Subject: Single-seat electric multicopter for our dealers

Hello,

We build light vehicles with welded tube frames and sell them through specialist dealers. Customers now ask for an electric multicopter that carries one person on short flights, low over private land. Please design one for us. We plan 100 a year.

It must carry a pilot of 120 kg. At that load we want 7 minutes of hover with a fifth of the charge left, and forward flight at 40 km/h. If any one motor or battery fails, the pilot must still be able to land under control. Without the pilot it may weigh 180 kg at most. The dealers' chargers are for 89 V nominal, so please keep to that, and let it charge without unloading the batteries.

Customers fly from grass. With the propellers turning, the whole machine must stay inside a pad 3.7 m square, and the blades must clear stubble 200 mm high. Landings at 0.5 m/s are everyday use and must need no repair. It can be caught in a shower while parked.

It travels in a covered trailer that is 2.5 m long, 1.5 m wide and 1.3 m high inside. One person must get it ready for the trailer, and ready to fly again, without tools. A dealer must be able to change a propeller with ordinary hand tools.

We weld and machine ourselves, but we have no one who can laminate large mouldings, and matched press tools for body-sized parts are out of reach at this volume.

Kind regards,
Head of product

The designer's answer:

**What the weight asks for**

I open with a budget of 140 kg without the pilot. Summed up, the pieces come to about 161 kg and the cables to 9, so I size for 170 + 120 = 290 kg. That is 2,845 N, or 711 N at each of four corners. At 2,800 rpm I estimate 1,265 N a corner, 1.8 times the weight, which leaves thrust for control and climb.

**Eight propellers inside 3.7 m**

Four single propellers are the simplest layout, but one dead motor leaves a corner without lift. Eight motors solve that. Side by side on a ring inside the pad, eight propellers can be only 1.08 m across. They leave a clear circle of 1.75 m for a body 2.1 m long, and need eight arms.

I stack them in pairs: four arms, each with two counter-rotating propellers of 1,400 mm. The axes stand 1,880 apart across and 1,650 fore and aft, so the swept outline is 3,280 x 3,050. The price is that each lower propeller works in the wash of the upper one. Pitch is fixed and motor speed alone steers, which saves eight pitch mechanisms.

The front arms lie 458 above the ground. With the hub rocked to its stop, the lowest blade still passes about 270 mm above it.

**Fitting the trailer**

Folding only the blades leaves 2 x (940 + 80) = 2,040 mm over the pods, too wide. Removable arms would mean four heavy power cores to part and remake at every arm. So each arm folds 90 degrees on a vertical pin, front arms back and rear arms forward, and the blades fold alongside. Over the folded blades the width is about 1,290.

**A joint that must stay shut**

The pod stands 480 mm outside the joint. Full thrust gives 1,265 x 0.48 = 607 N m, or about 555 after the weight of arm and pod. A pin alone would rattle, so a toggle latch pulls the two milled faces together with 5 kN. It acts 97.5 mm from the pin and the faces bear at 38.5, so they press with 5 x 97.5 / 38.5 = 12.7 kN. With 45 mm of half height the joint would tip open at 570 N m, only 3 % above full thrust. The heads are therefore 120 mm high, which holds it shut up to 12.7 x 60 = 762 N m, 37 % above.

The lever goes 1.3 mm past centre, so the pull holds it shut, and a sprung plunger must be drawn before it opens. The nut of the eye bolt sets the pull and takes up wear.

**Cage and skids**

A moulded tub needs a body-sized mould and laminators. A TIG-welded cage of 6061 tube suits this maker. Main rails are 35 mm, most with a 2 mm wall; the floor rails have 5. The arm stubs are 60 x 6 tube right across the cage. At the posts, full thrust bends them with 1,265 x 0.81 = 1,025 N m, which is 82 MPa on 12,500 mm³, against about 110 beside a weld. That covers a single pull, not fatigue: the life of these welds must still be worked out and proved by repeated loading.

The roof stands 1,000 mm above the cushion, as 900 would be too little for a tall pilot in a helmet. That uses most of the height that the trailer leaves.

The skids are rigid. Sprung legs would forgive harder landings but add pivots and dampers to maintain. The struts are 30 mm tube with a 10 mm wall. I estimate that they begin to yield at about 2.6 g. The floor rail's wall beside a strut is worse off: about 91 MPa at rest, against the same 110.

**Direct drive**

A geared motor would be smaller, but adds eight gearboxes whose failure stops a rotor. I take bought outrunner parts, rated 33 N m and 66 at peak, and build them into turned aluminium carriers and bells. Hover needs about 25.5 N m at 2,110 rpm. A stator 30 mm long, rated 25, would have no margin there. Six motors need 32 N m each, or 32 x 300 / 290 = 33 if the aircraft grows to 180 kg, so the stator is 40 mm long: 25 x 40 / 30 = 33. At full thrust the upper motor needs about 49.5.

Each 20 mm ground steel shaft runs in two 6004 bearings, 48 mm apart between centres. The upper rotor lifts with about 700 N, well inside their static rating of some 5 kN.

**Blades, hubs and their pull**

In forward flight the advancing blade lifts more. A rigid hub would pass that on as a moment, so each hub rocks 4 degrees each way on an 8 mm pin. I expect it to reach its stops from about 50 km/h.

A blade of 0.39 kg with its centre at 260 mm pulls 0.39 x 0.26 x 293² = 8.7 kN at 2,800 rpm. The blades are hot-pressed from continuous carbon fibre and epoxy prepreg, with tape looped unbroken round the root's eye. SMC, under which they are listed as the nearest hot-pressed sheet, has no such loop and must not fly. A foam core keeps the blade light.

Each root turns on a 22 mm post of the 7075 hub through a bonded bush 12 mm long: 8,700 / (22 x 12) = 33 MPa. The post's tip stands in a cap plate, so the post is held at both ends.

**Batteries crossed between corners**

Four bought packs of 89 V and 25 Ah hold 8.9 kWh. Eight motors take 8 x 25.5 x 221 = 45 kW at the shafts, so about 52 kW from the packs, or 146 A each. Two packs lie under the pilot's knees and two behind the seat, which keeps the loaded centre of gravity near the middle of the pods.

If a pack fed both motors of one corner, its loss would drop that corner. Each therefore feeds the upper motor of its own corner and the lower motor of the opposite one. With one pack gone, six motors stay in balance at an estimated 32 N m each.

Every pack has its own fuse, contactor and charging socket. In the arms, all leads run inside the tubes. They enter the stubs through side ports, near the line where bending stress is least, and three open turns in each carbon arm tube give slack for folding.

**Making a hundred a year**

- Tubes are sawn or bent, notched, welded in jigs and powder coated.
- Hinges, latches, pod blocks, yokes and hubs are milled; carriers, bells and shafts are turned.
- Body panels are thermoformed over single-sided moulds: painted ABS, black ASA low down, tinted polycarbonate for the windscreen. All must draw off the mould, so nose and side panels are separate and meet at a seam.
- Floors, trays and dash are laser-cut 5052 sheet, bent where needed.
- Distribution boxes, pod covers and the avionics hood are printed in PA12, which needs no tool.
- The green lamp lenses, eight an aircraft, are injection moulded.

The carbon arm tubes, seat, harness, motor controllers and flight controller are bought.

**Building and service**

The cage is welded and coated first. Floors with their distribution boxes go in, then packs, avionics, controls and seat, then the panels on M5 screws. Stators with their bearings, and bells with their magnets, are put together on the bench. Hinges are clamped to the stubs, cables pulled through and pods clamped on. Each stator carrier is then screwed to its pod, and bell and propeller follow; the pod cover closes last, over the controllers' terminals. A propeller comes off with its rocking pin and one nut.

**Against the brief**

- Pilot of 120 kg: thrust suffices by estimate; to be tested.
- Mass up to 180 kg: about 170 by the sum, above my 140 budget. The skid braces may add 10 at most; to be weighed with them.
- Hover for 7 minutes: 8.9 x 0.8 / 52 gives 8.2 minutes; to be tested.
- 40 km/h: to be tested. I limit airspeed to 45 km/h until whirl and flight tests allow more.
- Landing after a motor or battery failure: to be tested.
- 89 V, charging in place: met.
- Pad of 3.7 m: met, 3.28 x 3.05 m.
- Stubble of 200 mm: met, about 270.
- Landing at 0.5 m/s: not met yet. I expect a strut's foot to shift by up to 0.4 mm, and repeated landings may add to that; after 1 m/s the welds need inspection. Each strut needs a brace from its foot to the floor rail on the other side, clear of the seat's screws, to be sized and drop-tested, as stiffer skids land harder.
- Shower: boxes have gaskets and drains, the bells rain caps; to be tested.
- Trailer: about 2.15 x 1.29 x 1.28 m. That leaves 20 mm of height, so loading is to be tried.
- One person, no tools: levers and plungers work by hand, and a strap supplied with each aircraft, not yet in the model, holds the folded arms on the road; effort to be tested.
- Propeller change with hand tools: met.
- 100 a year without laminated or press-tooled body parts: met.

Weak spots remain. With one pack gone, six motors run at nearly all of their rated torque, so they must be tested at it. The hinges must be load-tested, and the arm stubs' welds repeatedly. Of the rotors' parts, the blades' pivot screws have the smallest fatigue margin, so blades and hubs must pass a whirl and fatigue test before anyone flies. The room under the roof must be tried with a tall pilot in a helmet.

The model that follows doesn't have the skids' braces yet. They hold up its release, and so do the tests: please don't sell it or let anyone fly it until the skids are braced, and skids, motors, hinges, arm stubs, blades, hubs and roof are tested.

design.py (build123d, millimetres) builds the pieces and their assembly, and ends with product, the parts list, where each made piece names the folder of its shop programs. Part 1 of 4:

FILE: design.py
"""Single-seat electric multicopter: a welded tube cage on skids, four folding arms, eight propellers in coaxial pairs.

The nose points to -y and the pilot's left is +x. Rails and panels are drawn about the aircraft's datum, on the ground midway between the pods.
"""

import math
from bisect import bisect
from contextlib import contextmanager
from functools import cache
from itertools import accumulate

from build123d import *


# ---- Layout
POD_X, ARM_Y = 940, 825  # rotor axes from the centre line, and fore and aft of the datum
FRONT_Z, REAR_Z = 458, 662  # arm axes above the ground
FOLD_X = 460  # joint faces of the arm hinges
ARM_D, ARM_WALL, STUB_WALL = 60, 2.5, 6  # the stubs are drawn tube to EN 754, within 0.15, and are masked from the powder
SOCKET_D, SOCKET_END = ARM_D + 0.2, 30  # a hinge's socket before it is clamped; a tube stops this far short of the joint face
LEAD_IN, WIDE_LEAD_IN = 0.5, 1  # chamfers on pin bores, and on sockets and forks

# ---- Cage: 6061 tube, TIG welded
MAIN, POST, BRACE, TUBE_WALL = 35, 30, 25, 2
THICK_WALLS = {  # where a weld carries landing or thrust, or a tapping screw needs its thread
    "Skid strut": 10, "Seat member": 6, "Floor member": 6, "Skid": 5, "Floor rail": 5, "Harness bar": 4,
    **dict.fromkeys(("Rear post", "Rear riser", "Front pillar", "Toe member", "Heel member", "Lower tail member", "Upper tail member"), 4),
}
wall_of = lambda tube: THICK_WALLS.get(tube, TUBE_WALL)
HOOP_X, FLOOR_X, FLOOR_Z, SKID_X = 112, 205, 165, 325
NOSE_Y, TAIL_Y, END_TUBE = -990, 890, 266  # the two short tubes on which hoops and waist rails end
WAIST_RISE = 52  # waist rails above the arm axes
WAIST_SLOPE = (REAR_Z - FRONT_Z) / (2 * ARM_Y)
waist_z = lambda y: (FRONT_Z + REAR_Z) / 2 + WAIST_RISE + WAIST_SLOPE * y
RAILS = {  # diameter, corners of the left one, bend radii
    "Hoop": (MAIN, [(HOOP_X, NOSE_Y, waist_z(NOSE_Y)), (HOOP_X, -590, 822), (HOOP_X, 264, 1460), (HOOP_X, TAIL_Y, waist_z(TAIL_Y))], [1200, 675]),
    "Waist rail": (MAIN, [(x, y, waist_z(y)) for x, y in ((104, NOSE_Y), (290, 60), (110, TAIL_Y))], [1500]),
    "Floor rail": (MAIN, [(112, -906, 239), (FLOOR_X, -500, FLOOR_Z), (FLOOR_X, 345, FLOOR_Z), (125, 865, 588)], [150, 150]),
    "Skid": (POST, [(SKID_X, 430, POST / 2), (SKID_X, -722, POST / 2), (SKID_X, -822, 170)], [120]),
}
BARS = {  # tubes that run across: diameter, wall, y, z, length
    "Front arm tube": (ARM_D, STUB_WALL, -ARM_Y, FRONT_Z, 2 * (FOLD_X - SOCKET_END)),
    "Rear arm tube": (ARM_D, STUB_WALL, ARM_Y, REAR_Z, 2 * (FOLD_X - SOCKET_END)),
    "Nose tube": (MAIN, TUBE_WALL, NOSE_Y, waist_z(NOSE_Y), END_TUBE),
    "Tail tube": (MAIN, TUBE_WALL, TAIL_Y, waist_z(TAIL_Y), END_TUBE),
}
FRONT_PILLAR_Y, REAR_PILLAR_Y, STRUT_YS = -640, 340, (-455, 170)
SIDE_MEMBERS = {  # diameter, and what each end is notched to, at which y of a rail or x of a bar
    "Front post": (POST, ("Floor rail", -ARM_Y), ("Front arm tube", 131)),
    "Rear post": (POST, ("Floor rail", ARM_Y), ("Rear arm tube", 131)),
    "Front riser": (POST, ("Front arm tube", 133), ("Waist rail", -ARM_Y)),
    "Rear riser": (POST, ("Rear arm tube", 124), ("Waist rail", ARM_Y)),
    "Nose diagonal": (BRACE, ("Floor rail", -765), ("Waist rail", -650)),
    "Knee diagonal": (BRACE, ("Floor rail", -200), ("Waist rail", -580)),
    "Hip diagonal": (BRACE, ("Floor rail", -120), ("Waist rail", 195)),
    "Back post": (POST, ("Floor rail", 105), ("Waist rail", 285)),
    "Tail diagonal": (BRACE, ("Floor rail", 500), ("Waist rail", 365)),
    "Front pillar": (POST, ("Waist rail", FRONT_PILLAR_Y), ("Hoop", FRONT_PILLAR_Y)),
    "Rear pillar": (POST, ("Waist rail", REAR_PILLAR_Y), ("Hoop", REAR_PILLAR_Y)),
}
SEAT_YS, BELT_Y = (-50, STRUT_YS[1]), 270
CROSS_MEMBERS = {  # the rails that they join, and the y of each copy
    "Toe member": ("Floor rail", [-700]),
    "Heel member": ("Floor rail", [-570]),
    "Floor member": ("Floor rail", [STRUT_YS[0], -270, BELT_Y]),
    "Seat member": ("Floor rail", SEAT_YS),
    "Lower tail member": ("Floor rail", [420]),
    "Middle tail member": ("Floor rail", [590]),
    "Upper tail member": ("Floor rail", [770]),
    "Front deck member": ("Waist rail", [550]),
    "Rear deck member": ("Waist rail", [690]),
    "Hoop member": ("Hoop", [-236, -720, 420]),
    "Harness bar": ("Hoop", [825]),  # level with the seat's slots
}
NOTCH_STOCK = 8  # a member is sawn this far beyond its nodes
NOTCH_PLAY, NOTCH_BACK = 0.5, 0.15  # where a notch meets a bend or a tube of its own size, the hole saw is this much larger and stays this far back
BOSS_D, BOSS_CHAMFER, BOSS_LENGTHS = 12, 1, {"Short boss": 12, "Long boss": 30}  # tapped M5, set into the tubes to the depth that the panels ask

SKIN = 2.5  # wall of panels and windscreen
CREASE_RISE, CREASE_R = 10, 14  # the flank's crease above the waist rail, and its rounding
FLANK_WIDTH = [(-1300, 140), (-1020, 149), (-825, 166), (-650, 194), (-450, 229), (-200, 273), (-60, 289), (80, 291), (220, 280), (350, 258), (500, 225), (700, 182), (950, 132)]  # y, x at the crease
FLANK_TUCK = [(-1300, 0.08), (-850, 0.04), (-650, -0.005), (-480, -0.025), (-350, 0.025), (-150, 0.095), (80, 0.12), (350, 0.05), (600, 0.04), (950, 0.01)]  # y, slope below it
FLANK_LEAN = [(-1300, 0.15), (-850, 0.17), (-620, 0.2), (-450, 0.33), (-200, 0.6), (100, 0.6), (400, 0.27), (700, 0.12), (950, 0.02)]  # y, slope above it
UNDERLAP = SKIN + 0.5  # black panels and windscreen lie this far inside the red skin
SEAM_Y, SEAM = -872, 0.6
ARM_HOLE, TRIM_R = 72, 6
ARM_COLLAR, COLLAR_X = (26, 8, 66), 152  # the rubber that closes an arm's hole: length of its barrel and of its taper, diameter of its tip; where it starts
SIDE_OUTLINE = [(-58, 600), (-209, 654), (-506, 636), (-624, 648), (-808, 608), (SEAM_Y + SEAM, 569), (SEAM_Y + SEAM, 208), (-826, 208), (-792, 240), (-606, 281), (-555, 280), (-516, 317), (-320, 376), (-236, 491)]
LINER_OUTLINE = [(316, 640), (98, 154), (-422, 154), (-444, 161), (-500, 161), (-615, 200), (-615, 310), (-350, 400), (-265, 505), (-125, 590)]
LINER_HOLE, LINER_HOLES = 18, [(y, 333) for y in (-146, 98)]
COVER_OUTLINE = [(450, 892), (350, 756), (335, 680), (412, 552), (632, 581), (905, 583), (925, 690), (905, 765), (800, 780), (684, 822), (607, 791), (490, 789)]
BLISTER = (830, 735, 130, 70, 24)  # over the rear arm's root: y, z, their spreads, height
NOSE_TIP = [(150, -1072), (270, -1120), (420, -1186), (520, -1222), (700, -1280)]  # z, y of the prow
NOSE_ROUND, NOSE_FULL, NOSE_EDGE = 190, 2.3, 6  # length and fullness of its rounding in plan; radius of its edges
DECK, HORN, BELLY = (-935, 552, 0.527), (-911, 601, 0.8), (-833, 199, -0.225)  # y, z, slope of the nose's top, of the ridges over the hoops, and of its underside
HORN_FOOT, HORN_TOP = 58, 106  # x where a ridge leaves the deck and where it is at full height
CHEEK_EDGE = [(HORN[0] - 2, 596), (SEAM_Y, 571)]  # y, z: behind the ridges the cheeks fall to the seam
BEZEL_OUTLINE, BEZEL_LIP, BEZEL_BACK = [(-66, 276), (66, 276), (94, 304), (58, 350), (-58, 350), (-94, 304)], 8, -1082  # x, z; y of its back wall
SCREEN_TOP, SCREEN_FOOT, SCREEN_HEM, SCREEN_R = -622, -945, 533, 22  # y of its two ends, z of its lower edge, shoulder
ROOF_RISE, ROOF_CROWN, ROOF_EDGE, ROOF_SKIRT = 27, 6, 134, 1.35  # above the hoops' axes; half width of the top; slope of the skirts
ROOF_OUTLINE = [(0, -246), (137, -231), (161, -193), (183, -138), (189, -15), (187, 137), (184, 260), (196, 352), (140, 462), (0, 470)]  # x, y, left half
MAST_LEAN = 9  # the satellite antenna stands this far behind the crest
ROOF_VENT = [(-58, -122), (58, -122), (74, -78), (-74, -78)]
FIXINGS = {  # the screws of each panel's left side: tube, and y on a rail or z on a post
    "Liner": [("Floor rail", -400), ("Floor rail", -50), ("Hip diagonal", 520), ("Back post", 560), ("Back post", 300)],
    "Side panel": [("Waist rail", -140), ("Front post", 370), ("Front post", 280)],
    "Rear cover": [("Waist rail", 500), ("Waist rail", 740), ("Rear post", 606)],
    "Windscreen": [("Hoop", -848), ("Front pillar", 662), ("Front pillar", 606)],  # the last holds the side panel too
    "Nose": [("Hoop", -944), ("Floor rail", -888)],
    "Roof": [("Hoop", -206), ("Hoop", 130), ("Hoop", 385)],
}
HEM_SCREW = (-846, 542)  # y, z: over the front arm a screw and nut join side panel and windscreen

# ---- Arm hinge, drawn with x outward from the joint face and y toward the lever
SLEEVE_D, SLEEVE_L, CABLE_BORE, CABLE_ROUND = 72, 113, 44, 3
HEAD_H, HEAD_FRONT, HEAD_R, INNER_HEAD, OUTER_HEAD = 120, 40, 12, 38, 48
RIB_H, RIB_Y, RIB_FILLET = 24, 58, 10.5
WEDGE_W = 28  # the gussets over and under the inner sleeve
PIVOT_Y, KNUCKLE_R, KNUCKLE_H, EAR_GAP, RELIEF_R = -48.5, 12, 49, 51.2, 6.25
HEEL, FOLD = 20, 90  # the knuckle's heel meets the inner head when the arm has folded
SLIT, SLIT_SAW, SLIT_AT, CLAMP_US, CLAMP_Y, CLAMP_SEAT = 2, 100, (82, 70), (82, 98), 49, 6.5  # slit, where the saw's centre stops, and two M5 screws across it
CROSS_BOLT_U, CROSS_BOLT_SEAT = 88, 35  # M6 through sleeve and tube
HEAD_POCKET, HEAD_POCKET_Y = (24, 22, 4), 14  # two in each top and bottom face
FACE_RELIEF = (-10, 2, 0.8)  # from y to y the outer half's face falls back, so that the latch also draws the hinge pin tight
# The latch is a toggle. The link's nut is set for 5 kN, a third of a turn past snug, so that the faces stay shut at full thrust.
LINK_PIVOT, CATCH_PIN, LEVER_PIVOT, LATCH_PIN_D = (-56, 49), (22, 50), (42, 49), 8  # the lever's pivot lies 1.3 past the line of the other two, so the pull shuts it
LINK_OPEN, LEVER_OPEN, LATCH_HOLE, CATCH_PIN_L = 12, 18, 8.1, 35
LATCH_IN, LATCH_OUT, LINK_WEB, LEVER_NOSE, LEVER_TIP = 41, 65, 61, (19, 60, 57), 131.5  # the nose lies under the link's web: from x, to x, its top
LEVER_GAP, LEVER_H, LINK_GAP, LINK_H = 25, 37, 38, 50
LINK_WALL, LINK_WAIST, LINK_WINDOW = (-30, -20), (-45, -24), 18  # x of the wall between the two nuts; x between which the link widens
EYE_BOLT, EYE_SLOT, RIB_END, RIB_NOTCH = (8, 50, 18, 9), (10, 39, 71), 46, (12.5, 44.5)  # DIN 444 B; width, floor and end of its slot; width and floor of the notch for the lever's pin
PLUNGER_THREAD, PLUNGER_TRAVEL, CATCH_HOLE = 17, 5, 5.5  # index plunger M10x1 with a pin of 5
CATCH_SLOT, CATCH_DEPTH = CATCH_HOLE + SLIT, 8  # the plunger's hole is drawn out across the slit, so that it stays open however far the clamp closes
CATCH_LEAD_IN = 4.5  # a chamfer on the rib's end pushes the plunger back as the lever shuts
CABLE_PORT, CABLE_PORT_X = 30, 45  # the cables enter an arm tube from the side, where the thrust does not stress it

# ---- Pod, drawn with x toward the cabin
BLOCK_W, BLOCK_H, BLOCK_OUT, BLOCK_IN, BLOCK_R = 124, 96, -34, 44, 6
BAY_W, BAY_H, BAY_END, BAY_R = 114, 72, 36, 8.5  # the controllers' room
CLAMP_W, CLAMP_H, CLAMP_END, CLAMP_R, CLAMP_GAP = 86, 76, 90, 10, 1
CAP_SCREWS, CAP_SEAT, LOCK_X = [(x, y) for x in (55, 79) for y in (-36.5, 36.5)], 20, 67
COVER_TIP, COVER_FLAT, COVER_WALL = -64, 60, 3
COVER_SCREWS = [(y, z) for y in (-16, 16) for z in (-41, 41)]
LENS_L, LENS_W, LENS_H, LENS_FLANGE, LAMP_PITCH = 50, 20, 7, (78, 24, 2), 66
LAMP_BOARD = (74, 20, 1.6)
ESC, ESC_X, ESC_SCREWS = (62, 24, 54), 1, (-19, 21)  # potted motor controller
TERMINAL_PLATE, TERMINAL_X = (-24, -14, 3), -30  # x of its faces and y of its free edge; x of the screws' heads, which face the bay's mouth
PHASE_TERMINALS, CORE_TERMINALS, ESC_SOCKET = [(10, 2), (22, 8), (28, 20)], [(11, -21), (22, -13)], (11, 17)  # y, z

# ---- Motor, drawn with z from the arm's axis
DECK_Z, NECK_D, NECK_TOP = BLOCK_H / 2, 100, 71
SPIGOT_D, SPIGOT_H, TOWER_D, TOWER_TOP, CARRIER_TOP = 48, 3, 52, 112, 105
BOLT_CIRCLE, BOLT_SEAT, VENT_D = 68, 66, 15
CARRIER_BOLTS, CARRIER_VENTS = [45 + 90 * k for k in range(4)], [side * a for side in (1, -1) for a in (15, 75, 105)]
LEAD_HOLE, LEAD_ANGLE = 16, 180  # the phase leads come down on the seam of block and cover, in a notch of each
BEARING_D, BEARING_BORE, BEARING_W, BEARING_ZS = 42, 20, 12, (48, 96)  # 6004-2RS; the shaft is k5
BEARING_SEAT = BEARING_D - 0.02  # N7, since aluminium grows more than the rings; the carrier is warmed to take them
CIRCLIP_GROOVE, CIRCLIP_T = (44.5, 1.85), 1.75  # DIN 472 42
STATOR_D, STATOR_BORE, STATOR_H, SLOTS, POLES, AIR_GAP = 123, 88, 40, 36, 42, 0.6
KEY_D, KEY_ANGLE = 6, 45  # the stator's nose in a groove of the carrier
BELL_D, BELL_BORE, BELL_FOOT, BELL_ROOF, BELL_TOP = 140, 135, 67, 115.5, 119
BOSS_TOP, HUB_BOSS_D, HUB_PILOT = 124, 58, 30
BELL_VENTS = (6, 24, 46)  # count, diameter, radius of their circle
RIM_D, RIM_FOOT, RIM_UNDER = 160, 119, 122
SHAFT_HEAD, SHAFT_TOP, SHAFT_WASHER = (26, 3), 125, (23, 8.4, 4)

# ---- Propeller, 55 x 27 inch
PROP_R, PIVOT_R, POST_D, ROOT_R, ROOT_T, WASHER_T = 700, 52, 22, 34.5, 13.4, 1
HUB_Z, HUB_T, CAP_T, HUB_END, HUB_BLOCK, HUB_RECESS = 132, 9, 5, 18, 34, (18, 8)  # the recess clears the shaft's screw
POST_TIP, POST_SHORT, HUB_FILLET, PIVOT_WASHER = 12, 0.4, 1, (18, 6.4, 1.6)  # each post's tip stands in a reamed hole of the cap, which so takes its share of the blade's pull
HUB_SCREWS = [(x, y) for x in (-11, 11) for y in (-9, 9)]
BLADE_Z = HUB_Z + HUB_T + WASHER_T + ROOT_T / 2
CAP_Z = BLADE_Z + ROOT_T / 2 + WASHER_T
TEETER, TEETER_PIN = 4, 8  # the hub rocks this far each way on a pin in the blades' plane
YOKE, YOKE_GAP, YOKE_EAR, YOKE_EAR_R, YOKE_BORE = (62, 50, 10), 2 * HUB_END + 2.4, 18, 8, 25  # length, width and corners of its foot
YOKE_SCREWS, YOKE_SINK = [(x, y) for x in (-20, 20) for y in (-10, 10)], 11.2
YOKE_FOOT = BLADE_Z - BOSS_TOP - (BLADE_Z - HUB_Z + YOKE[0] / 2 * math.sin(math.radians(TEETER))) / math.cos(math.radians(TEETER))  # the foot's ends are the hub's stops
BLADE_ROWS = [  # from the pivot: leading edge, trailing edge, pitch, thickness
    (6, 26, -26, 0, 13), (24, 26, -26, 0, 13), (45, 27, -29, 2, 13), (70, 30, -37, 10, 13), (105, 36, -55, 20, 13), (150, 42, -67, 23, 12.5), (230, 41, -65, 19.5, 11),
    (330, 36, -57, 15.5, 9), (440, 30, -48, 12.5, 7), (550, 23, -37, 10.5, 5), (620, 16, -30, 9.5, 3.8), (PROP_R - PIVOT_R, 4, -24, 9, 2.6),
]
BLADE_EDGE, BLADE_CAMBER, BLADE_CREST, DRAFT = 1, 0.02, 0.2, 2  # an aerofoil with a solid nose, thickest at a fifth of its chord: its mass lies forward, against flutter
BLADE_FOLD, BLADE_PARK = 105, 85  # a blade swings until its neck meets the hub's block; folded, the two lie side by side
NECK_EDGE, NECK_BLEND = 10, (36, 130)  # the neck's flanks, and the stretch over which its section turns into the aerofoil
CORE_ROWS = [(6, 0.42, 0.58), (38, 0.42, 0.58), (70, 0.28, 0.48), (102, 0.14, 0.47), (150, 0.08, 0.6), (260, 0.08, 0.56), (500, 0.12, 0.33)]  # from the pivot: the part of the chord that the foam fills; its tongue lies between the legs of the root's loop
BLADE_SKIN, ROOT_SKIN, PLY_DROP = 1.5, 4.5, (70, 150)  # the laminate over the core and over its tongue, and the stretch over which the root's extra plies run out
BLADE_BUSH = (25, POST_D, 12)  # outside, bore and length, with the diameters of ISO 3547
BUSH_SEAT, BUSH_LIP = BLADE_BUSH[0] + 0.04, (POST_D + 1, 1.2)  # bored H7 with room for epoxy; bore and height of the shoulder that the bush stands on
BLADE_CONE = 1.5  # the blades rise outward, so that their spin takes the thrust's bending off the neck
ARMS = {  # side, end, heading and tilt at which the upper and the lower propeller rest, sense of the upper one
    "front right": (-1, -1, (90, -3), (103, 2.5), 1),
    "front left": (1, -1, (39, -2), (168, 0), -1),
    "rear right": (-1, 1, (59, 2.5), (147, -2), -1),
    "rear left": (1, 1, (143, 3), (14, -3.5), 1),
}

# ---- Cabin and equipment
SHEET, BEND_R, CONSOLE_R = 2, 2.5, 4
FLOOR_TOP = FLOOR_Z + POST / 2 + SHEET
PILOT, FOOTREST_PORT, CORE_PORT, CORE_PORT_XS = 3.3, 26, 16, (76, 24)  # for tapping screws 4.2; where a pack's plus and minus pass the footrest and enter their box
FLOOR_PANS, FLOOR_HALF, FLOOR_SCREW_X = {"Floor pan": (-498, -200), "Seat pan": (-197, 225)}, 183, 160  # front and rear edge
FOOT_PAN, FOOTREST_Y, FOOTREST_H, FOOT_SCREW_X = (165, 110, -520), -745, 262, 95  # half widths at heel and toe, rear edge
HEEL_BOARD, HEEL_T, HEEL_SPACER = (160, -60), 4, (12, 4.5, 63)  # a false floor over the front packs' plugs and leads: half width and place of its rear edge
TAIL_PAN, TAIL_SCREWS = ((181, 30), (113, 600)), {"Lower tail member": 160, "Upper tail member": 109}  # half width, length up the slope
PERFORATION, PERFORATION_PITCH = 12, 24
PACK, PACK_GAP, PAD_T, TRAY_H = (130, 268, 162), 8.6, 3, 30  # 24S 25 Ah
PACK_PLUG, CHARGE_SOCKET = (44, 59, 44), (26, 105)  # mated: width, how far it stands out, height over the base; it draws out by 20. Diameter and y of the cap on top
TRAY = 2 * PACK[0] + PACK_GAP + 0.6, PACK[1] + 0.6  # inside
FRONT_TRAY_Y, REAR_TRAY_S, STRAP_PITCH, STRAP = -358, 205, 110, (250, 30, 5)
BOX, BOX_WALL, BOX_FLOOR, BOX_RIM, FRONT_BOX_S, REAR_BOX_S = (200, 120, 68), 2.5, 3, 6, 122, 535
BOX_FEET, BOX_POSTS = [(x, y) for x in (-50, 50) for y in (-42, -14)], [(x, y) for x in (-94, 94) for y in (-54, 54)]
LID_T, GASKET_T, LID_STOP, DRAIN, DRAIN_X = 4, 2, (7, 1.7), 2.5, 50  # the lid squeezes its gasket until it meets the collars on the posts
STUD_Z, STUD_L, STUD_PITCH, FUSE_X, FUSE_STUD, CONTACTOR_X, MINUS_Y = 33, 22, 28, 82, 25.5, 40, -22
LINK, COIL_Z, CORE_Z, SMALL_PORT, MOTOR_PORT_X, SUPPLY_PORT_X = (48, 20, 3), 20, 45, 12, 18, 68
SUPPLY_FUSE, SUPPLY_FUSE_AT = (34, 12, 16), (50, -28)  # in the rear box, for the thin leads to the power modules
PACK_CORE, MOTOR_CORE, PHASE_LEAD, SIGNAL_CABLE, THIN_CABLE = 9, 7.5, 6.5, 4, 3  # 25, 16 and 10 mm2 silicone cores; sheathed cables
CORE_PITCH, LANE_PITCH, LOOM_IN, LOOM_UNDER, LOOM_TIES = 9, 4.4, 26, 21, (400, 200, -220, -420)  # the looms run inside and under the waist rails
DASH_Z, DASH_SCREW_ZS, DISPLAY, DISPLAY_Z = (585, 752), (630, 725), (140, 86, 14), 700
CONSOLES = {"Console": (-110, 90, 108), "Switch console": (5, 105, 96)}  # y, width, reach from the waist rail's axis
CONSOLE_DROP, CONSOLE_T, STICK_X, STICK_PIVOT = 75, 3, 80, 34  # the grips stand clear above the rails
SWITCH_X, SWITCH_PITCH, SWITCH_DEPTH = 66, 55, 47
STOP_COLLAR, STOP_NOTCH = 48, (22, 20)  # height of the stop button's guard; width and floor of its notches
DECK_X, DAMPER, PLATE_HALF, PLATE_YS = 100, 15, 141, (-135, 90)
HOOD_HALF, HOOD_H, HOOD_WALL, HOOD_GAP, HOOD_SKIRT = 124, 52, 2, 12, 8  # inside; fore and aft it overhangs the plate, and the cables leave downward through these gaps
HOOD_LUG, HOOD_SCREWS = (16, 3), [(x, y) for x in (-133, 133) for y in (-110, 65)]
AVIONICS = {"Flight controller": ((74, 50, 22), [(0, 50)], 4), "Power module": ((70, 44, 20), [(80, 38), (-80, 38)], 2), "Radio": ((56, 36, 15), [(0, -6)], 5)}  # size, places, sockets
HUB_BOARD, HUB_BOARD_AT, STANDOFF, SOCKET_PITCH = (170, 90, 1.6), (0, -82), 8, 10
HUB_BOARD_HOLES = [(x, y) for x in (-79, 79) for y in (-39, 39)] + [(-30, -2), (30, -2)]
HUB_SOCKETS = {  # latching sockets of the hub board, in two rows
    name: (pitch * (k - (len(row) - 1) / 2), y) for y, pitch, row in (
        (-33, SOCKET_PITCH, ["Front right upper", "Front right lower", "Front right coil", "Front packs", "Range", "Stick", "Lever", "Headlamp", "Display", "Switches A", "Switches B", "Front left coil", "Front left lower", "Front left upper"]),
        (27, SOCKET_PITCH + 2, ["Supply A", "Rear right upper", "Rear right lower", "Rear right coil", "Radio", "Controller A", "Controller B", "Rear packs", "Rear left coil", "Rear left lower", "Rear left upper", "Supply B"]),
    ) for k, name in enumerate(row)
}
RANGE_SENSOR, RANGE_SENSOR_Y = (44, 24, 18), -160
RANGE_SCREWS, DISPLAY_SCREWS, STICK_SCREWS, FUSE_SCREWS, BLOCK_SCREWS = 34, 100, 44, 30, 14  # pitch of the two screws of each unit; the contactors have the fuses'
LAMP_Z, LAMP_D, CAMERA_X = 313, 48, 50
LAMP_SCREWS, CAMERA_SCREWS = 28, 16  # pitch of the M4 and of the M3 screws
SEAT_X, SEAT_SLOT, BELT_W, LAP_X, LAP_Y, LAP_Z, SHOULDER_X = 140, (79, 803), 50, 150, 90, 350, 55  # the lap straps pull back and down at 46 degrees; x of the shoulder straps on their bar
BUCKLE, SEAT_SLEEVE = (64, 66, 16), (20, 8.5, POST + SHEET + 1)  # the seat stands on sleeves through the tubes, in windows of the pan
SEAT_FOOT, RUNNER_W, SEAT_PAN_SCREW_X = FLOOR_Z - POST / 2 + SEAT_SLEEVE[2], 36, 90
SEAT_BACK = [  # z, y of the shell's back, half width, how far the wings stand forward
    (204, 232, 186, 160), (270, 248, 195, 180), (340, 263, 201, 185), (480, 292, 206, 150), (620, 320, 212, 140), (700, 336, 226, 140), (757, 347, 230, 135),
    (795, 354, 202, 108), (824, 360, 160, 88), (900, 374, 134, 74), (966, 386, 112, 66), (988, 386, 88, 58),
]
SEAT_BASE = [(190, 200, 240, 192, 400), (80, 200, 246, 200, 385), (-50, 200, 272, 202, 362), (-150, 212, 298, 198, 352), (-200, 236, 304, 184, 338), (-214, 256, 296, 166, 316)]  # y, z under and on the cushion, half width, z of the bolsters
HIP_PAD, WING_PAD, HIP_TOP = 12, 46, (400, 620)  # the bucket's walls at the hips and at the shoulders, and the heights between which they thicken
SLOT_RIM, BACK_CUSHION = (7, 4), (112, 400, 672, 10)  # width and height of the rims; half width, foot, top and thickness of the cushion


# ======== Helpers
BOTTOM, TOP = (Align.CENTER, Align.CENTER, Align.MIN), (Align.CENTER, Align.CENTER, Align.MAX)
SIDES = {"left": 1, "right": -1}


def rod(d, start, way, length):
    return Solid.make_cylinder(d / 2, length, Plane(start, z_dir=way))


def lead_in(d, mouth, inward, size=LEAD_IN):
    """The chamfer at the mouth of a bore."""
    return Solid.make_cone(d / 2 + size, d / 2 - size, 2 * size, Plane(mouth, z_dir=inward))


def largest(shape):
    return max(shape.solids(), key=lambda solid: solid.volume)


def handed(v, side):
    return Vector(side * v.X, v.Y, v.Z)


def frame(origin, z_dir, x_dir=(1, 0, 0)):
    """A place with its z along z_dir, and its x as near to x_dir as can be."""
    z, x = Vector(z_dir).normalized(), Vector(x_dir)
    x = Vector(0, 1, 0) if abs(x.dot(z)) > 0.9 else x
    return Location(Plane(origin, x - z * x.dot(z), z))


def at(place, *point):
    return (place * Pos(*point)).position


def way(place, direction=(0, 0, 1)):
    return (place * Pos(direction)).position - place.position


def polar(radius, angle):
    return radius * math.cos(math.radians(angle)), radius * math.sin(math.radians(angle))


def outline(points, radius=0):
    """A face through these corners, all rounded."""
    with BuildSketch(mode=Mode.PRIVATE) as face:
        area = sum(a[0] * b[1] - b[0] * a[1] for a, b in zip(points, [*points[1:], points[0]]))
        Polygon(*(points if area > 0 else points[::-1]), align=None)
        if radius:
            fillet(face.vertices(), radius)
    return face.sketch.face()


def fork_lead_in(gap, tip):
    """Seen along the edges of a fork's gap: what its chamfers take away."""
    return outline(both_halves([(gap / 2, tip - WIDE_LEAD_IN), (gap / 2 + 2 * WIDE_LEAD_IN, tip + WIDE_LEAD_IN)]))


def pair(pitch):
    return [(-pitch / 2, 0), (pitch / 2, 0)]


def both_halves(points):
    return [p for p in points if p[0]] + [(-x, y) for x, y in points[::-1] if x]


def prism(face, plane, start, end):
    return Solid.extrude(plane.offset(start) * face, plane.z_dir * (end - start))


def steps(a, b, count):
    return [a + (b - a) * k / count for k in range(count + 1)]


def through(rows, place):
    """The smooth curve through rows of (place, value)."""
    k = min(max(bisect([row[0] for row in rows], place) - 1, 0), len(rows) - 2)
    slope = lambda i: (lambda a, b: (b[1] - a[1]) / (b[0] - a[0]))(rows[max(i - 1, 0)], rows[min(i + 1, len(rows) - 1)])
    h = rows[k + 1][0] - rows[k][0]
    t = (place - rows[k][0]) / h
    return (1 - t) ** 2 * ((1 + 2 * t) * rows[k][1] + t * h * slope(k)) + t * t * ((3 - 2 * t) * rows[k + 1][1] + (t - 1) * h * slope(k + 1))


def ramp(t, r):
    """Nothing below zero and t above it, with the corner rounded."""
    return (t + math.hypot(t, r)) / 2


def ease(t):
    t = min(max(t, 0), 1)
    return t * t * (3 - 2 * t)


# ======== Skin: each panel is the room between two lofted surfaces, trimmed to its outline
def lofted(surface, us, vs, depth, inward):
    """The solid behind surface(u, v), lofted through the rows us and vs at depth under it."""
    normal = lambda u, v: (surface(u + 1e-3, v) - surface(u - 1e-3, v)).cross(surface(u, v + 1e-3) - surface(u, v - 1e-3)).normalized()
    sink = depth * math.copysign(1, normal(us[len(us) // 2], vs[len(vs) // 2]).dot(Vector(inward)))
    middle = [surface(us[len(us) // 2], v) for v in vs]
    run = [0, *accumulate((b - a).length for a, b in zip(middle, middle[1:]))]
    rows = [Wire([Edge.make_spline([surface(u, v) + normal(u, v) * sink for v in vs], parameters=run)]) for u in us]
    return Solid.extrude(Shell.make_loft(rows).face(), Vector(inward) * (1 + depth / 100))


def flank(y, z):
    """Half the width of the red skin."""
    over = z - waist_z(y) - CREASE_RISE
    return through(FLANK_WIDTH, y) - through(FLANK_TUCK, y) * ramp(-over, CREASE_R) - through(FLANK_LEAN, y) * ramp(over, CREASE_R)


def flank_body(front, rear, overs, depth, swell=lambda y, z: 0):
    surface = lambda y, over: (lambda z: Vector(flank(y, z) + swell(y, z), y, z))(waist_z(y) + CREASE_RISE + over)
    return lofted(surface, steps(front, rear, 18), overs, depth, (-260, 0, 0))


CREASE_ROWS = [-90, -55, -32, -18, -9, 0, 9, 18, 32, 55, 90]


@cache
def side_body(depth):
    return flank_body(-930, 0, [-460, -380, -300, -220, -150, *CREASE_ROWS, 130, 170], depth)


@cache
def liner_body(depth):
    return flank_body(-680, 380, [-560, -470, -380, -300, -220, -150, *CREASE_ROWS], UNDERLAP + depth)


@cache
def cover_body(depth):
    y0, z0, along, up, high = BLISTER
    return flank_body(280, 980, [-220, -170, -130, *CREASE_ROWS, 125, 160, 200, 250, 300], depth, lambda y, z: high * math.exp(-(((y - y0) / along) ** 2) - ((z - z0) / up) ** 2))


def slope_z(line, y):
    return line[1] + line[2] * (y - line[0])


def ridge(x):
    return ease((abs(x) - HORN_FOOT) / (HORN_TOP - HORN_FOOT))


@cache
def prow_body(depth):
    """The nose's wall, from one flank round to the other."""
    def surface(z, t):
        start = through(NOSE_TIP, z) + NOSE_ROUND
        if abs(t) >= 1:
            y = start + (abs(t) - 1) * (SEAM_Y + 90 - start)
            return Vector(math.copysign(flank(y, z), t), y, z)
        a = t * math.pi / 2
        r = (abs(math.sin(a)) ** NOSE_FULL + math.cos(a) ** NOSE_FULL) ** (-1 / NOSE_FULL)
        y = start - NOSE_ROUND * r * math.cos(a)
        return Vector(flank(y, z) * r * math.sin(a), y, z)
    return lofted(surface, steps(160, 720, 20), [-2, -1.75, -1.5, -1.3, -1.14, *steps(-1, 1, 24), 1.14, 1.3, 1.5, 1.75, 2], depth, (0, 600, 0))


@cache
def nose_body(depth):
    top = lambda y, x: Vector(x, y, slope_z(DECK, y) + ridge(x) * ramp(slope_z(HORN, y) - slope_z(DECK, y), 4))
    half = [15, 35, *steps(HORN_FOOT - 6, HORN_TOP + 6, 10), 124, 145, 170, 200]
    deck = lofted(top, steps(-1250, -780, 24), [-x for x in half[::-1]] + half, depth, (0, 0, -700))
    belly = Plane((0, *BELLY[:2]), (1, 0, 0), (0, -BELLY[2], 1)).offset(depth)
    body = largest((prow_body(depth) & deck).split(belly, Keep.TOP).split(Plane.XZ.offset(-SEAM_Y - 30 - depth), Keep.TOP))
    return body.fillet(NOSE_EDGE - depth, [edge for edge in body.edges() if edge.center().Y < SEAM_Y])


@cache
def screen_body(depth):
    """The windscreen: a dished top between the hoops, shoulders, and cheeks that lie inside the red skin."""
    def surface(y, t):
        high = slope_z(HORN, y) - 4.5
        dish = (y - SCREEN_TOP) / (DECK[0] - SCREEN_TOP)
        top = lambda x: high + (1 - ease((abs(x) - HORN_FOOT + 6 + 40 * (1 - dish)) / (HORN_TOP - HORN_FOOT + 12 + 40 * (1 - dish)))) * (5 - 40 * ramp(dish, 0.2))
        cheek = lambda z: flank(y, z) - UNDERLAP - 0.1
        side, t = math.copysign(1, t), abs(t)
        a, b, c = Vector(cheek(high) - SCREEN_R, y, top(cheek(high) - SCREEN_R)), Vector(cheek(high), y, high), Vector(cheek(high - SCREEN_R), y, high - SCREEN_R)
        if t <= 1:
            return Vector(side * a.X * t, y, top(a.X * t))
        if t <= 2:
            return handed(a * (2 - t) ** 2 + b * (2 * (t - 1) * (2 - t)) + c * (t - 1) ** 2, side)
        z = c.Z + (t - 2) * (SCREEN_HEM - 60 - c.Z)
        return Vector(side * (cheek(z) if z > SCREEN_HEM else cheek(SCREEN_HEM) + 0.15 * (SCREEN_HEM - z)), y, z)
    half = [*steps(0.1, 0.9, 8), 0.96, *steps(1.05, 1.95, 6), 2.04, 2.12, 2.25, 2.45, 2.65, 2.82, 3]
    return lofted(surface, steps(SCREEN_FOOT - 25, SCREEN_TOP + 45, 12), [-t for t in half[::-1]] + [0] + half, depth, (0, 0, -500))


def roof_arc():
    return course("Hoop").edges().filter_by(GeomType.CIRCLE).sort_by(Axis.Y)[-1]


@cache
def roof_body(depth):
    arc = roof_arc()

    def surface(y, x):
        r = arc.radius + ROOF_RISE + ROOF_CROWN * (1 - (x / 125) ** 2) - ROOF_SKIRT * ramp(abs(x) - ROOF_EDGE, 10)
        return Vector(x, y, arc.arc_center.Z + math.sqrt(r * r - (y - arc.arc_center.Y) ** 2))
    half = [25, 65, 95, 112, *steps(ROOF_EDGE - 12, ROOF_EDGE + 12, 6), 156, 172, 195, 225]
    return lofted(surface, steps(-290, 515, 14), [-x for x in half[::-1]] + half, depth, (0, 0, -400))


PANELS = {"Liner": (liner_body, SKIN), "Side panel": (side_body, SKIN), "Rear cover": (cover_body, SKIN), "Windscreen": (screen_body, SKIN), "Nose": (nose_body, SKIN), "Roof": (roof_body, SKIN)}


@cache
def fixings(panel):
    """Each screw of a panel's left side: its tube, the point on the tube's axis, the way out, and how far it is to the panel."""
    body, wall = PANELS[panel]
    found = []
    for host, station in FIXINGS[panel]:
        centre = node(host, station)[0]
        _, inner, _ = body(wall).shell().distance_to_with_closest_points(centre)
        found.append((host, centre, (inner - centre).normalized(), (inner - centre).length))
    return found


@cache
def hem_screw():
    """The point on the left side panel, the way out, and how thick the two sheets are there."""
    near = Vector(flank(*HEM_SCREW) + 2, *HEM_SCREW)
    _, point, _ = side_body(0).shell().distance_to_with_closest_points(near)
    return point, (near - point).normalized(), screen_body(SKIN).shell().distance_to(point)


def screw_holes(panel):
    """Point outside, and way in, of each clearance hole."""
    mine = [(centre + way * reach, way) for _, centre, way, reach in fixings(panel) + (fixings("Windscreen")[-1:] if panel == "Side panel" else [])]
    if panel in ("Side panel", "Windscreen"):
        point, way, grip = hem_screw()
        mine.append((point - way * grip, way))
    sides = (1, -1) if panel in ("Windscreen", "Nose", "Roof") else (1,)
    return [(handed(point + way * 8, side), handed(-way, side)) for side in sides for point, way in mine]


def shell_of(panel, keep=None, windows=()):
    body, wall = PANELS[panel]
    with BuildPart() as shell:
        add(body(0) & keep if keep else body(0))
        add(body(wall), mode=Mode.SUBTRACT)
        for window in windows:
            add(window, mode=Mode.SUBTRACT)
        add([rod(6, start, inward, 12) for start, inward in screw_holes(panel)], mode=Mode.SUBTRACT)
    return largest(shell.part)


def arm_hole(y, z):
    return Pos(y, z) * Face(Wire.make_circle(ARM_HOLE / 2))


def side_face():
    return outline(SIDE_OUTLINE, TRIM_R).cut(arm_hole(-ARM_Y, FRONT_Z)).faces()[0]


def liner_face():
    return blank(outline(LINER_OUTLINE, TRIM_R), {LINER_HOLE: LINER_HOLES}).face()


def cover_face():
    return outline(COVER_OUTLINE, TRIM_R).cut(arm_hole(ARM_Y, REAR_Z)).faces()[0]


def roof_face():
    return outline(both_halves(ROOF_OUTLINE), 25).cut(outline(ROOF_VENT, TRIM_R)).faces()[0]


def screen_notch():
    """The nose's opening for the windscreen, in plan."""
    deck, horn = DECK[0], CHEEK_EDGE[0][0]
    with BuildSketch(mode=Mode.PRIVATE) as notch:
        add(outline(both_halves([(HORN_FOOT + 4, deck), (HORN_TOP, horn), (HORN_TOP + 14, horn), (HORN_TOP + 14, horn + 120)])))
        fillet([v for v in notch.vertices() if abs(v.X) < HORN_TOP + 1], 2 * TRIM_R)
    return notch.sketch.face()


def cheek_notch():
    (y0, z0), (y1, z1) = CHEEK_EDGE
    return outline([(y0, z0 + 90), (y0, z0), (2 * y1 - y0, 2 * z1 - z0), (2 * y1 - y0, z0 + 90)])


def bezel_face(inset):
    return Face(outline(BEZEL_OUTLINE, 24).outer_wire().offset_2d(-inset)) if inset else outline(BEZEL_OUTLINE, 24)


@cache
def make_side_panel_left():
    return shell_of("Side panel", prism(side_face(), Plane.YZ, 110, 320))


@cache
def make_liner_left():
    return shell_of("Liner", prism(liner_face(), Plane.YZ, 150, 320))


@cache
def make_rear_cover_left():
    return shell_of("Rear cover", prism(cover_face(), Plane.YZ, 100, 300))


def make_side_panel_right():
    return mirror(make_side_panel_left(), Plane.YZ)


def make_liner_right():
    return mirror(make_liner_left(), Plane.YZ)


def make_rear_cover_right():
    return mirror(make_rear_cover_left(), Plane.YZ)


def make_nose():
    cheeks = [prism(cheek_notch(), Plane.YZ, side * (HORN_TOP + 8), side * 200) for side in (1, -1)]
    windows = [prism(bezel_face(BEZEL_LIP), Plane.XZ, 1050, 1250), prism(screen_notch(), Plane.XY, DECK[1] - 30, DECK[1] + 160), *cheeks]
    return shell_of("Nose", Solid.make_box(400, 400, 600, Plane((-200, SEAM_Y - 400, 150))), windows)


def make_windscreen():
    return shell_of("Windscreen", Solid.make_box(500, SCREEN_TOP - SCREEN_FOOT, 400, Plane((-250, SCREEN_FOOT, SCREEN_HEM))))


def make_roof():
    return shell_of("Roof", prism(roof_face(), Plane.XY, 900, 1300), [rod(6.5, at(mast_place(), 0, 0, 8), -way(mast_place()), 16)])


@cache
def mast_place():
    """Where the satellite antenna stands."""
    centre = Vector(0, *tuple(roof_arc().arc_center)[1:])
    up = Vector(0, *polar(1, 90 - MAST_LEAN))
    return frame(max((point for point, _ in roof_body(0).find_intersection_points(Axis(centre, up))), key=lambda point: point.Z), up)


# ======== Cage
@cache
def course(rail):
    """A rail's centre line: straights and arcs."""
    corners, edges = [Vector(p) for p in RAILS[rail][1]], []
    start = corners[0]
    for a, b, c, radius in zip(corners, corners[1:], corners[2:], RAILS[rail][2]):
        u, v = (b - a).normalized(), (c - b).normalized()
        reach = radius * math.tan(math.radians(u.get_angle(v)) / 2)
        edges += [Edge.make_line(start, b - u * reach), Edge.make_tangent_arc(b - u * reach, u, b + v * reach)]
        start = b + v * reach
    return Wire([*edges, Edge.make_line(start, corners[-1])])

@cache
def node(host, station):
    """Point, direction, diameter and hole saw of a tube: at y on a rail, at x on a bar, at z on a side member."""
    if host in BARS:
        d, _, y, z, _ = BARS[host]
        return Vector(station, y, z), Vector(1, 0, 0), d, d
    if host in SIDE_MEMBERS:
        d, a, b = SIDE_MEMBERS[host][0], *(node(*end)[0] for end in SIDE_MEMBERS[host][1:])
        return a + (b - a) * ((station - a.Z) / (b.Z - a.Z)), (b - a).normalized(), d, d
    edge = next(e for e in course(host).edges() if ((e @ 0).Y - station) * ((e @ 1).Y - station) <= 1e-6)
    low, high = (0, 1) if (edge @ 0).Y < (edge @ 1).Y else (1, 0)
    for _ in range(30):
        low, high = (low, (low + high) / 2) if (edge @ ((low + high) / 2)).Y > station else ((low + high) / 2, high)
    d = RAILS[host][0]
    return edge @ low, edge % low, d, d + NOTCH_PLAY * (edge.geom_type != GeomType.LINE)


def member_ends(name, copy=0):
    """Diameter, and the nodes at the two ends, of a straight member of the left side or across."""
    if name == "Skid strut":
        return POST, node("Skid", STRUT_YS[copy]), node("Floor rail", STRUT_YS[copy])
    if name in CROSS_MEMBERS:
        point, way, *sizes = left = node(CROSS_MEMBERS[name][0], CROSS_MEMBERS[name][1][copy])
        if name == "Hoop member":
            left = (point, way, MAIN, MAIN + NOTCH_PLAY)
        return POST, (handed(point, -1), handed(way, -1), *left[2:]), left
    d, a, b = SIDE_MEMBERS[name]
    return d, node(*a), node(*b)


def member_place(name, side=1, copy=0):
    """A member lies along its own z from its first node, with its y as near as can be to the thicker tube that it meets."""
    _, a, b = member_ends(name, copy)
    z, y = handed(b[0] - a[0], side).normalized(), handed((b if b[2] > a[2] else a)[1], side)
    return Location(Plane(handed(a[0], side), y.cross(z), z))


def boss_holes(host):
    """Start, way, diameter and depth of the holes that take the panel bosses."""
    return [(centre + way * 25, -way, BOSS_D, 25) for panel in FIXINGS for k, (tube, _) in enumerate(FIXINGS[panel]) if tube == host for _, centre, way, _ in [fixings(panel)[k]]]


def notch(end, away):
    """The hole saw's cut for the tube at this node; away points out of the notched tube's end."""
    point, along, d, saw = end
    back = (away - along * away.dot(along)).normalized() * (NOTCH_BACK * (saw > d))
    return point + back - along * 90, along, saw, 180


def moved_cuts(cuts, place):
    return [(at(place, start), way(place, along), d, depth) for start, along, d, depth in cuts]


def member_cuts(name):
    """The two notches of a straight member, then its holes, in its own coordinates."""
    _, a, b = member_ends(name)
    cuts = [notch(a, a[0] - b[0]), notch(b, b[0] - a[0])] + boss_holes(name) + equipment_holes(name)
    return moved_cuts(cuts, member_place(name).inverse())


def rail_cuts(name):
    """The notches and holes of a left rail."""
    wide = lambda host, station: (*node(host, station)[:2], MAIN, MAIN + NOTCH_PLAY)
    ends = []
    if name in ("Hoop", "Waist rail"):
        ends += [notch(wide(bar, RAILS[name][1][k][0]), (course(name) % -k) * (-1 - 2 * k)) for bar, k in (("Nose tube", 0), ("Tail tube", -1))]
    if name == "Hoop":
        ends += [notch(wide("Waist rail", y), Vector(0, 0, -1)) for y in (NOSE_Y + 30, TAIL_Y - 30)]
    return ends + boss_holes(name)


def bar_cuts(name):
    """An arm tube's holes: for the cross bolts of its hinges, and for the cables, facing the nearer end of the aircraft."""
    if "arm" not in name:
        return []
    out = Vector(0, math.copysign(1, BARS[name][2]), 0)
    bolts = [(Vector(side * (FOLD_X - CROSS_BOLT_U), 0, ARM_D / 2 + 1), Vector(0, 0, -1), 6.2, ARM_D + 4) for side in (1, -1)]
    return bolts + [(Vector(side * CABLE_PORT_X, 0, 0) + out * 40, -out, CABLE_PORT, 40) for side in (1, -1)]


def drilled(tube, cuts):
    with BuildPart() as piece:
        add(tube)
        for start, way, d, depth in cuts:
            add(rod(d, start, way, depth), mode=Mode.SUBTRACT)
    return largest(piece.part)


def ring(d, wall, plane=Plane.XY):
    with BuildSketch(plane, mode=Mode.PRIVATE) as section:
        Circle(d / 2)
        Circle(d / 2 - wall, mode=Mode.SUBTRACT)
    return section.sketch


@cache
def make_member(name):
    """A sawn tube, notched at both ends."""
    d, a, b = member_ends(name)
    with BuildPart() as tube:
        extrude(ring(d, wall_of(name), Plane.XY.offset(-NOTCH_STOCK)), amount=(b[0] - a[0]).length + 2 * NOTCH_STOCK)
    return drilled(tube.part, member_cuts(name))


@cache
def make_rail(name):
    """A bent tube."""
    path = course(name)
    with BuildPart() as tube:
        sweep(ring(RAILS[name][0], wall_of(name), Plane(path @ 0, z_dir=path % 0)), path)
    return drilled(tube.part, rail_cuts(name))


def make_bar(name):
    d, wall, _, _, length = BARS[name]
    with BuildPart() as tube:
        extrude(ring(d, wall, Plane.YZ), amount=length / 2, both=True)
    return drilled(tube.part, bar_cuts(name))


def make_boss(name):
    with BuildPart() as boss:
        Cylinder(BOSS_D / 2, BOSS_LENGTHS[name], align=TOP)
        chamfer(boss.edges().filter_by(GeomType.CIRCLE), BOSS_CHAMFER)
        Hole(2.5)
    return boss.part


@cache
def all_fixings():
    """Panel, side, tube, boss, the boss's place and the screw's place, for every panel screw."""
    found = []
    for panel in FIXINGS:
        for side in (1, -1):
            for k, (host, centre, way, reach) in enumerate(fixings(panel)):
                grip = PANELS[panel][1] + (UNDERLAP + 0.1 if (panel, k) == ("Windscreen", 2) else 0)
                seated = 2 if host == "Floor rail" else 4  # the floor rails' bores stay free for cables
                boss = "Short boss" if reach - BOSS_LENGTHS["Short boss"] < node(*FIXINGS[panel][k])[2] / 2 - seated else "Long boss"
                found.append((panel, side, host, boss, *(frame(handed(centre + way * out, side), handed(way, side)) for out in (reach - 0.15, reach + grip))))
    return found


# One function for each tube of the cage
def make_hoop_left(): return make_rail("Hoop")
def make_hoop_right(): return mirror(make_rail("Hoop"), Plane.YZ)
def make_waist_rail_left(): return make_rail("Waist rail")
def make_waist_rail_right(): return mirror(make_rail("Waist rail"), Plane.YZ)
def make_floor_rail_left(): return make_rail("Floor rail")
def make_floor_rail_right(): return mirror(make_rail("Floor rail"), Plane.YZ)
def make_skid(): return make_rail("Skid")
def make_front_post_left(): return make_member("Front post")
def make_front_post_right(): return mirror(make_member("Front post"), Plane.YZ)
def make_rear_post_left(): return make_member("Rear post")
def make_rear_post_right(): return mirror(make_member("Rear post"), Plane.YZ)
def make_front_riser_left(): return make_member("Front riser")
def make_front_riser_right(): return mirror(make_member("Front riser"), Plane.YZ)
def make_rear_riser_left(): return make_member("Rear riser")
def make_rear_riser_right(): return mirror(make_member("Rear riser"), Plane.YZ)
def make_nose_diagonal_left(): return make_member("Nose diagonal")
def make_nose_diagonal_right(): return mirror(make_member("Nose diagonal"), Plane.YZ)
def make_knee_diagonal_left(): return make_member("Knee diagonal")
def make_knee_diagonal_right(): return mirror(make_member("Knee diagonal"), Plane.YZ)
def make_hip_diagonal_left(): return make_member("Hip diagonal")
def make_hip_diagonal_right(): return mirror(make_member("Hip diagonal"), Plane.YZ)
def make_back_post_left(): return make_member("Back post")
def make_back_post_right(): return mirror(make_member("Back post"), Plane.YZ)
def make_tail_diagonal_left(): return make_member("Tail diagonal")
def make_tail_diagonal_right(): return mirror(make_member("Tail diagonal"), Plane.YZ)
def make_front_pillar_left(): return make_member("Front pillar")
def make_front_pillar_right(): return mirror(make_member("Front pillar"), Plane.YZ)
def make_rear_pillar_left(): return make_member("Rear pillar")
def make_rear_pillar_right(): return mirror(make_member("Rear pillar"), Plane.YZ)
def make_skid_strut(): return make_member("Skid strut")
def make_toe_member(): return make_member("Toe member")
def make_heel_member(): return make_member("Heel member")
def make_floor_member(): return make_member("Floor member")
def make_seat_member(): return make_member("Seat member")
def make_lower_tail_member(): return make_member("Lower tail member")
def make_middle_tail_member(): return make_member("Middle tail member")
def make_upper_tail_member(): return make_member("Upper tail member")
def make_harness_bar(): return make_member("Harness bar")
def make_front_deck_member(): return make_member("Front deck member")
def make_rear_deck_member(): return make_member("Rear deck member")
def make_hoop_member(): return make_member("Hoop member")
def make_front_arm_tube(): return make_bar("Front arm tube")
def make_rear_arm_tube(): return make_bar("Rear arm tube")
def make_end_tube(): return make_bar("Nose tube")
def make_short_boss(): return make_boss("Short boss")
def make_long_boss(): return make_boss("Long boss")
def make_seat_sleeve(): return bush(*SEAT_SLEEVE)


# ======== Arm hinge
def tangent_point(centre, radius, point, side):
    """Where a line from the point touches the circle."""
    dx, dy = point[0] - centre[0], point[1] - centre[1]
    x, y = polar(radius, math.degrees(math.atan2(dy, dx) + side * math.acos(radius / math.hypot(dx, dy))))
    return centre[0] + x, centre[1] + y


def sleeve_section(wedges):
    """Across the arm: the sleeve with its rib."""
    with BuildSketch(mode=Mode.PRIVATE) as section:
        Circle(SLEEVE_D / 2)
        Rectangle(RIB_Y, RIB_H, align=(Align.MIN, Align.CENTER))
        fillet([v for v in section.vertices() if 0 < v.X < SLEEVE_D / 2], RIB_FILLET)
        if wedges:
            top = (WEDGE_W / 2, HEAD_H / 2)
            foot = tangent_point((0, 0), SLEEVE_D / 2, top, -1)
            add(outline(both_halves([top, foot, (foot[0], -foot[1]), (top[0], -top[1])])))
    return section.sketch


def head_section():
    with BuildSketch(mode=Mode.PRIVATE) as section:
        with Locations((-SLEEVE_D / 2, 0)):
            Rectangle(SLEEVE_D / 2 + HEAD_FRONT, HEAD_H, align=(Align.MIN, Align.CENTER))
        fillet(section.vertices().group_by(Axis.X)[-1], HEAD_R)
        Rectangle(RIB_Y, RIB_H, align=(Align.MIN, Align.CENTER))
    return section.sketch


def lug_plan(out, root, heel=False):
    """An ear or the knuckle round the pin, growing from the head on the side out."""
    pin, side = (0, PIVOT_Y), -SLEEVE_D / 2
    foot = (out * (root - 3), side)
    tip = (-KNUCKLE_R - 0.5, PIVOT_Y - HEEL)
    back = [tangent_point(pin, KNUCKLE_R, tip, -1), tip, (tip[0] + 12, tip[1])] if heel else [tangent_point(pin, KNUCKLE_R, foot, -out)]
    with BuildSketch(mode=Mode.PRIVATE) as plan:
        with Locations(pin):
            Circle(KNUCKLE_R)
        add(outline([pin, *back, foot, (out * root, side), (out * root, side + 6), (0, side + 6)]))
        fillet(plan.vertices().sort_by_distance(foot)[0], RELIEF_R)
    return plan.sketch


def head_pockets(out, head):
    return [(out * (head + RELIEF_R) / 2, y) for y in (-HEAD_POCKET_Y, HEAD_POCKET_Y)]


def hinge_half(out, head):
    """What the two halves share; out is -1 for the inner one."""
    with BuildPart() as half:
        extrude(Plane.YZ * head_section(), amount=head, dir=(out, 0, 0))
        extrude(Plane.YZ.offset(out * head) * sleeve_section(out < 0), amount=SLEEVE_L - head, dir=(out, 0, 0))
        if out < 0:
            for up in (1, -1):
                extrude(Plane.XY.offset(up * EAR_GAP / 2) * lug_plan(out, head), amount=(HEAD_H - EAR_GAP) / 2, dir=(0, 0, up))
                taper = outline([(-head, up * HEAD_H / 2), (-SLEEVE_L, up * (SLEEVE_D / 2 + 0.5)), (-SLEEVE_L, up * HEAD_H / 2)])
                extrude(Plane.XZ * taper, amount=SLEEVE_D / 2, both=True, mode=Mode.SUBTRACT)
        else:
            extrude(lug_plan(out, head, heel=True), amount=KNUCKLE_H / 2, both=True)
        add(rod(SOCKET_D, (out * SOCKET_END, 0, 0), (out, 0, 0), SLEEVE_L), mode=Mode.SUBTRACT)
        add(rod(CABLE_BORE, (0, 0, 0), (out, 0, 0), SLEEVE_L), mode=Mode.SUBTRACT)
        fillet([e for e in half.edges().filter_by(GeomType.CIRCLE) if e.arc_center.length < 0.01], CABLE_ROUND)
        with Locations((0, PIVOT_Y + KNUCKLE_R + RELIEF_R)):
            Cylinder(RELIEF_R, HEAD_H, mode=Mode.SUBTRACT)  # room for the cutter
        add(lead_in(SOCKET_D, (out * SLEEVE_L, 0, 0), (-out, 0, 0), WIDE_LEAD_IN), mode=Mode.SUBTRACT)
        extrude(rib_cuts(out), amount=HEAD_H / 2, both=True, mode=Mode.SUBTRACT)
        for up in (1, -1):
            with BuildSketch(Plane.XY.offset(up * HEAD_H / 2)):
                with Locations(*head_pockets(out, head)):
                    RectangleRounded(*HEAD_POCKET[:2], 3.5)
            extrude(amount=-up * HEAD_POCKET[2], mode=Mode.SUBTRACT)
            add(rod(18, (out * CROSS_BOLT_U, 0, up * CROSS_BOLT_SEAT), (0, 0, up), 20), mode=Mode.SUBTRACT)
        with Locations((out * CROSS_BOLT_U, 0)):
            Hole(3.1)
        for u in CLAMP_US:
            add([rod(d, (out * u, CLAMP_Y, z), (0, 0, 1), 30) for d, z in ((9.5, CLAMP_SEAT), (5.5, 0), (5, -RIB_H))], mode=Mode.SUBTRACT)
        extrude(slit_plan(out), amount=SLIT / 2, both=True, mode=Mode.SUBTRACT)
    return half.part


def slit_plan(out):
    """As the slitting saw leaves it."""
    with BuildSketch(mode=Mode.PRIVATE) as slit:
        with Locations((out * (SLIT_AT[0] + 50), SLIT_AT[1])):
            SlotCenterToCenter(100, SLIT_SAW)
    return slit.sketch


def rib_cuts(out):
    """Seen along the pins: the inner half's room for the link's nuts; the outer half's relief, and its notch for the lever's pin."""
    with BuildSketch(mode=Mode.PRIVATE) as cuts:
        if out < 0:
            add(outline([(-RIB_END, HEAD_FRONT), (30, HEAD_FRONT), (30, 2 * RIB_Y), (-RIB_END, 2 * RIB_Y)], RELIEF_R))
        else:
            start, end, depth = FACE_RELIEF
            add(outline([(0, start), (depth, end), (depth, 2 * RIB_Y), (-5, 2 * RIB_Y), (-5, start)]))
            with Locations((LEVER_PIVOT[0], RIB_NOTCH[1] + 20)):
                SlotOverall(40, RIB_NOTCH[0], rotation=90)
    return cuts.sketch


def pin_bore(d, point, height):
    """With a lead-in at each end; a whole size is reamed H7."""
    return [rod(d, (*point, -HEAD_H), (0, 0, 1), 2 * HEAD_H), *(lead_in(d, (*point, up * height / 2), (0, 0, -up)) for up in (1, -1))]


def make_inner_hinge():
    width, floor, end = EYE_SLOT
    with BuildPart() as half:
        add(hinge_half(-1, INNER_HEAD))
        add(pin_bore(10, (0, PIVOT_Y), HEAD_H) + pin_bore(LATCH_PIN_D, LINK_PIVOT, RIB_H), mode=Mode.SUBTRACT)
        with BuildSketch(Plane.XZ.offset(-floor)):
            with Locations((-(end + INNER_HEAD) / 2, 0)):
                SlotOverall(end - INNER_HEAD, width)
        extrude(amount=-RIB_Y, mode=Mode.SUBTRACT)
        add(prism(fork_lead_in(EAR_GAP, KNUCKLE_R), Plane((0, 0, 0), (0, 0, 1), (0, 1, 0)), 2 * PIVOT_Y, -SLEEVE_D / 2), mode=Mode.SUBTRACT)
    return half.part


def make_outer_hinge():
    with BuildPart() as half:
        add(hinge_half(1, OUTER_HEAD))
        add(pin_bore(12, (0, PIVOT_Y), KNUCKLE_H), mode=Mode.SUBTRACT)  # for flanged bushes 10 x 12
        add(pin_bore(LATCH_PIN_D, CATCH_PIN, RIB_H), mode=Mode.SUBTRACT)  # for a grooved pin
        with BuildSketch(Plane.YZ.offset(SLEEVE_L)):
            with Locations((CATCH_PIN[1], 0)):
                SlotOverall(CATCH_SLOT, CATCH_HOLE, rotation=90)
        extrude(amount=-CATCH_DEPTH, mode=Mode.SUBTRACT)  # for the safety catch
        chamfer(half.edges().filter_by(Axis.Z).group_by(Axis.X)[-1].group_by(Axis.Y)[-1], CATCH_LEAD_IN)
    return half.part


def link_ends():
    """The ends of the link's web are the stops: the rear one meets the rib when the link stands open, the front one the lever's nose."""
    reach = lambda pivot, under, angle: ((LINK_WEB - pivot[1]) * math.cos(math.radians(angle)) - (under - pivot[1])) / math.sin(math.radians(angle))
    return LINK_PIVOT[0] - reach(LINK_PIVOT, RIB_Y, LINK_OPEN), LEVER_PIVOT[0] + reach(LEVER_PIVOT, LEVER_NOSE[2], LEVER_OPEN)


def latch_face(edge):
    """From the front, by x and half height."""
    with BuildSketch(mode=Mode.PRIVATE) as face:
        add(outline([*edge, *[(x, -z) for x, z in edge[::-1]]]))
        fillet([v for v in face.vertices() if edge[0][0] + 1 < v.X < edge[-1][0] - 1], 12)
    return face.sketch


def channel(start, end, gap):
    return outline([(start, -gap / 2), (end, -gap / 2), (end, gap / 2), (start, gap / 2)], 3.5)


def link_face():
    rear, front = link_ends()
    return latch_face([(rear, LEVER_H / 2), (LINK_WAIST[0], LEVER_H / 2), (LINK_WAIST[1], LINK_H / 2), (front, LINK_H / 2)])


def link_channels():
    """Over the inner rib, over the lever's nose, and the window at the thin nut."""
    rear, front = link_ends()
    return channel(rear - 20, LINK_WALL[0], LEVER_GAP), channel(LINK_WALL[1], front + 20, LINK_GAP), channel(LINK_WALL[0] - LINK_WINDOW, LINK_WALL[0], LEVER_GAP)


def make_latch_link():
    """Its cheeks keep the eye bolt's pin in."""
    rear, front, window = link_channels()
    with BuildPart() as link:
        extrude(Plane.XZ.offset(-LATCH_IN) * link_face(), amount=LATCH_OUT - LATCH_IN, dir=(0, 1, 0))
        add([prism(room, Plane.XZ, 0, -depth) for room, depth in ((rear, LINK_WEB), (front, LINK_WEB), (window, LATCH_OUT))], mode=Mode.SUBTRACT)
        add(rod(EYE_BOLT[0] + 0.4, (LINK_WALL[0], LINK_PIVOT[1], 0), (1, 0, 0), LINK_WALL[1] - LINK_WALL[0]), mode=Mode.SUBTRACT)
        add(pin_bore(LATCH_PIN_D, LEVER_PIVOT, LINK_H), mode=Mode.SUBTRACT)
    return link.part
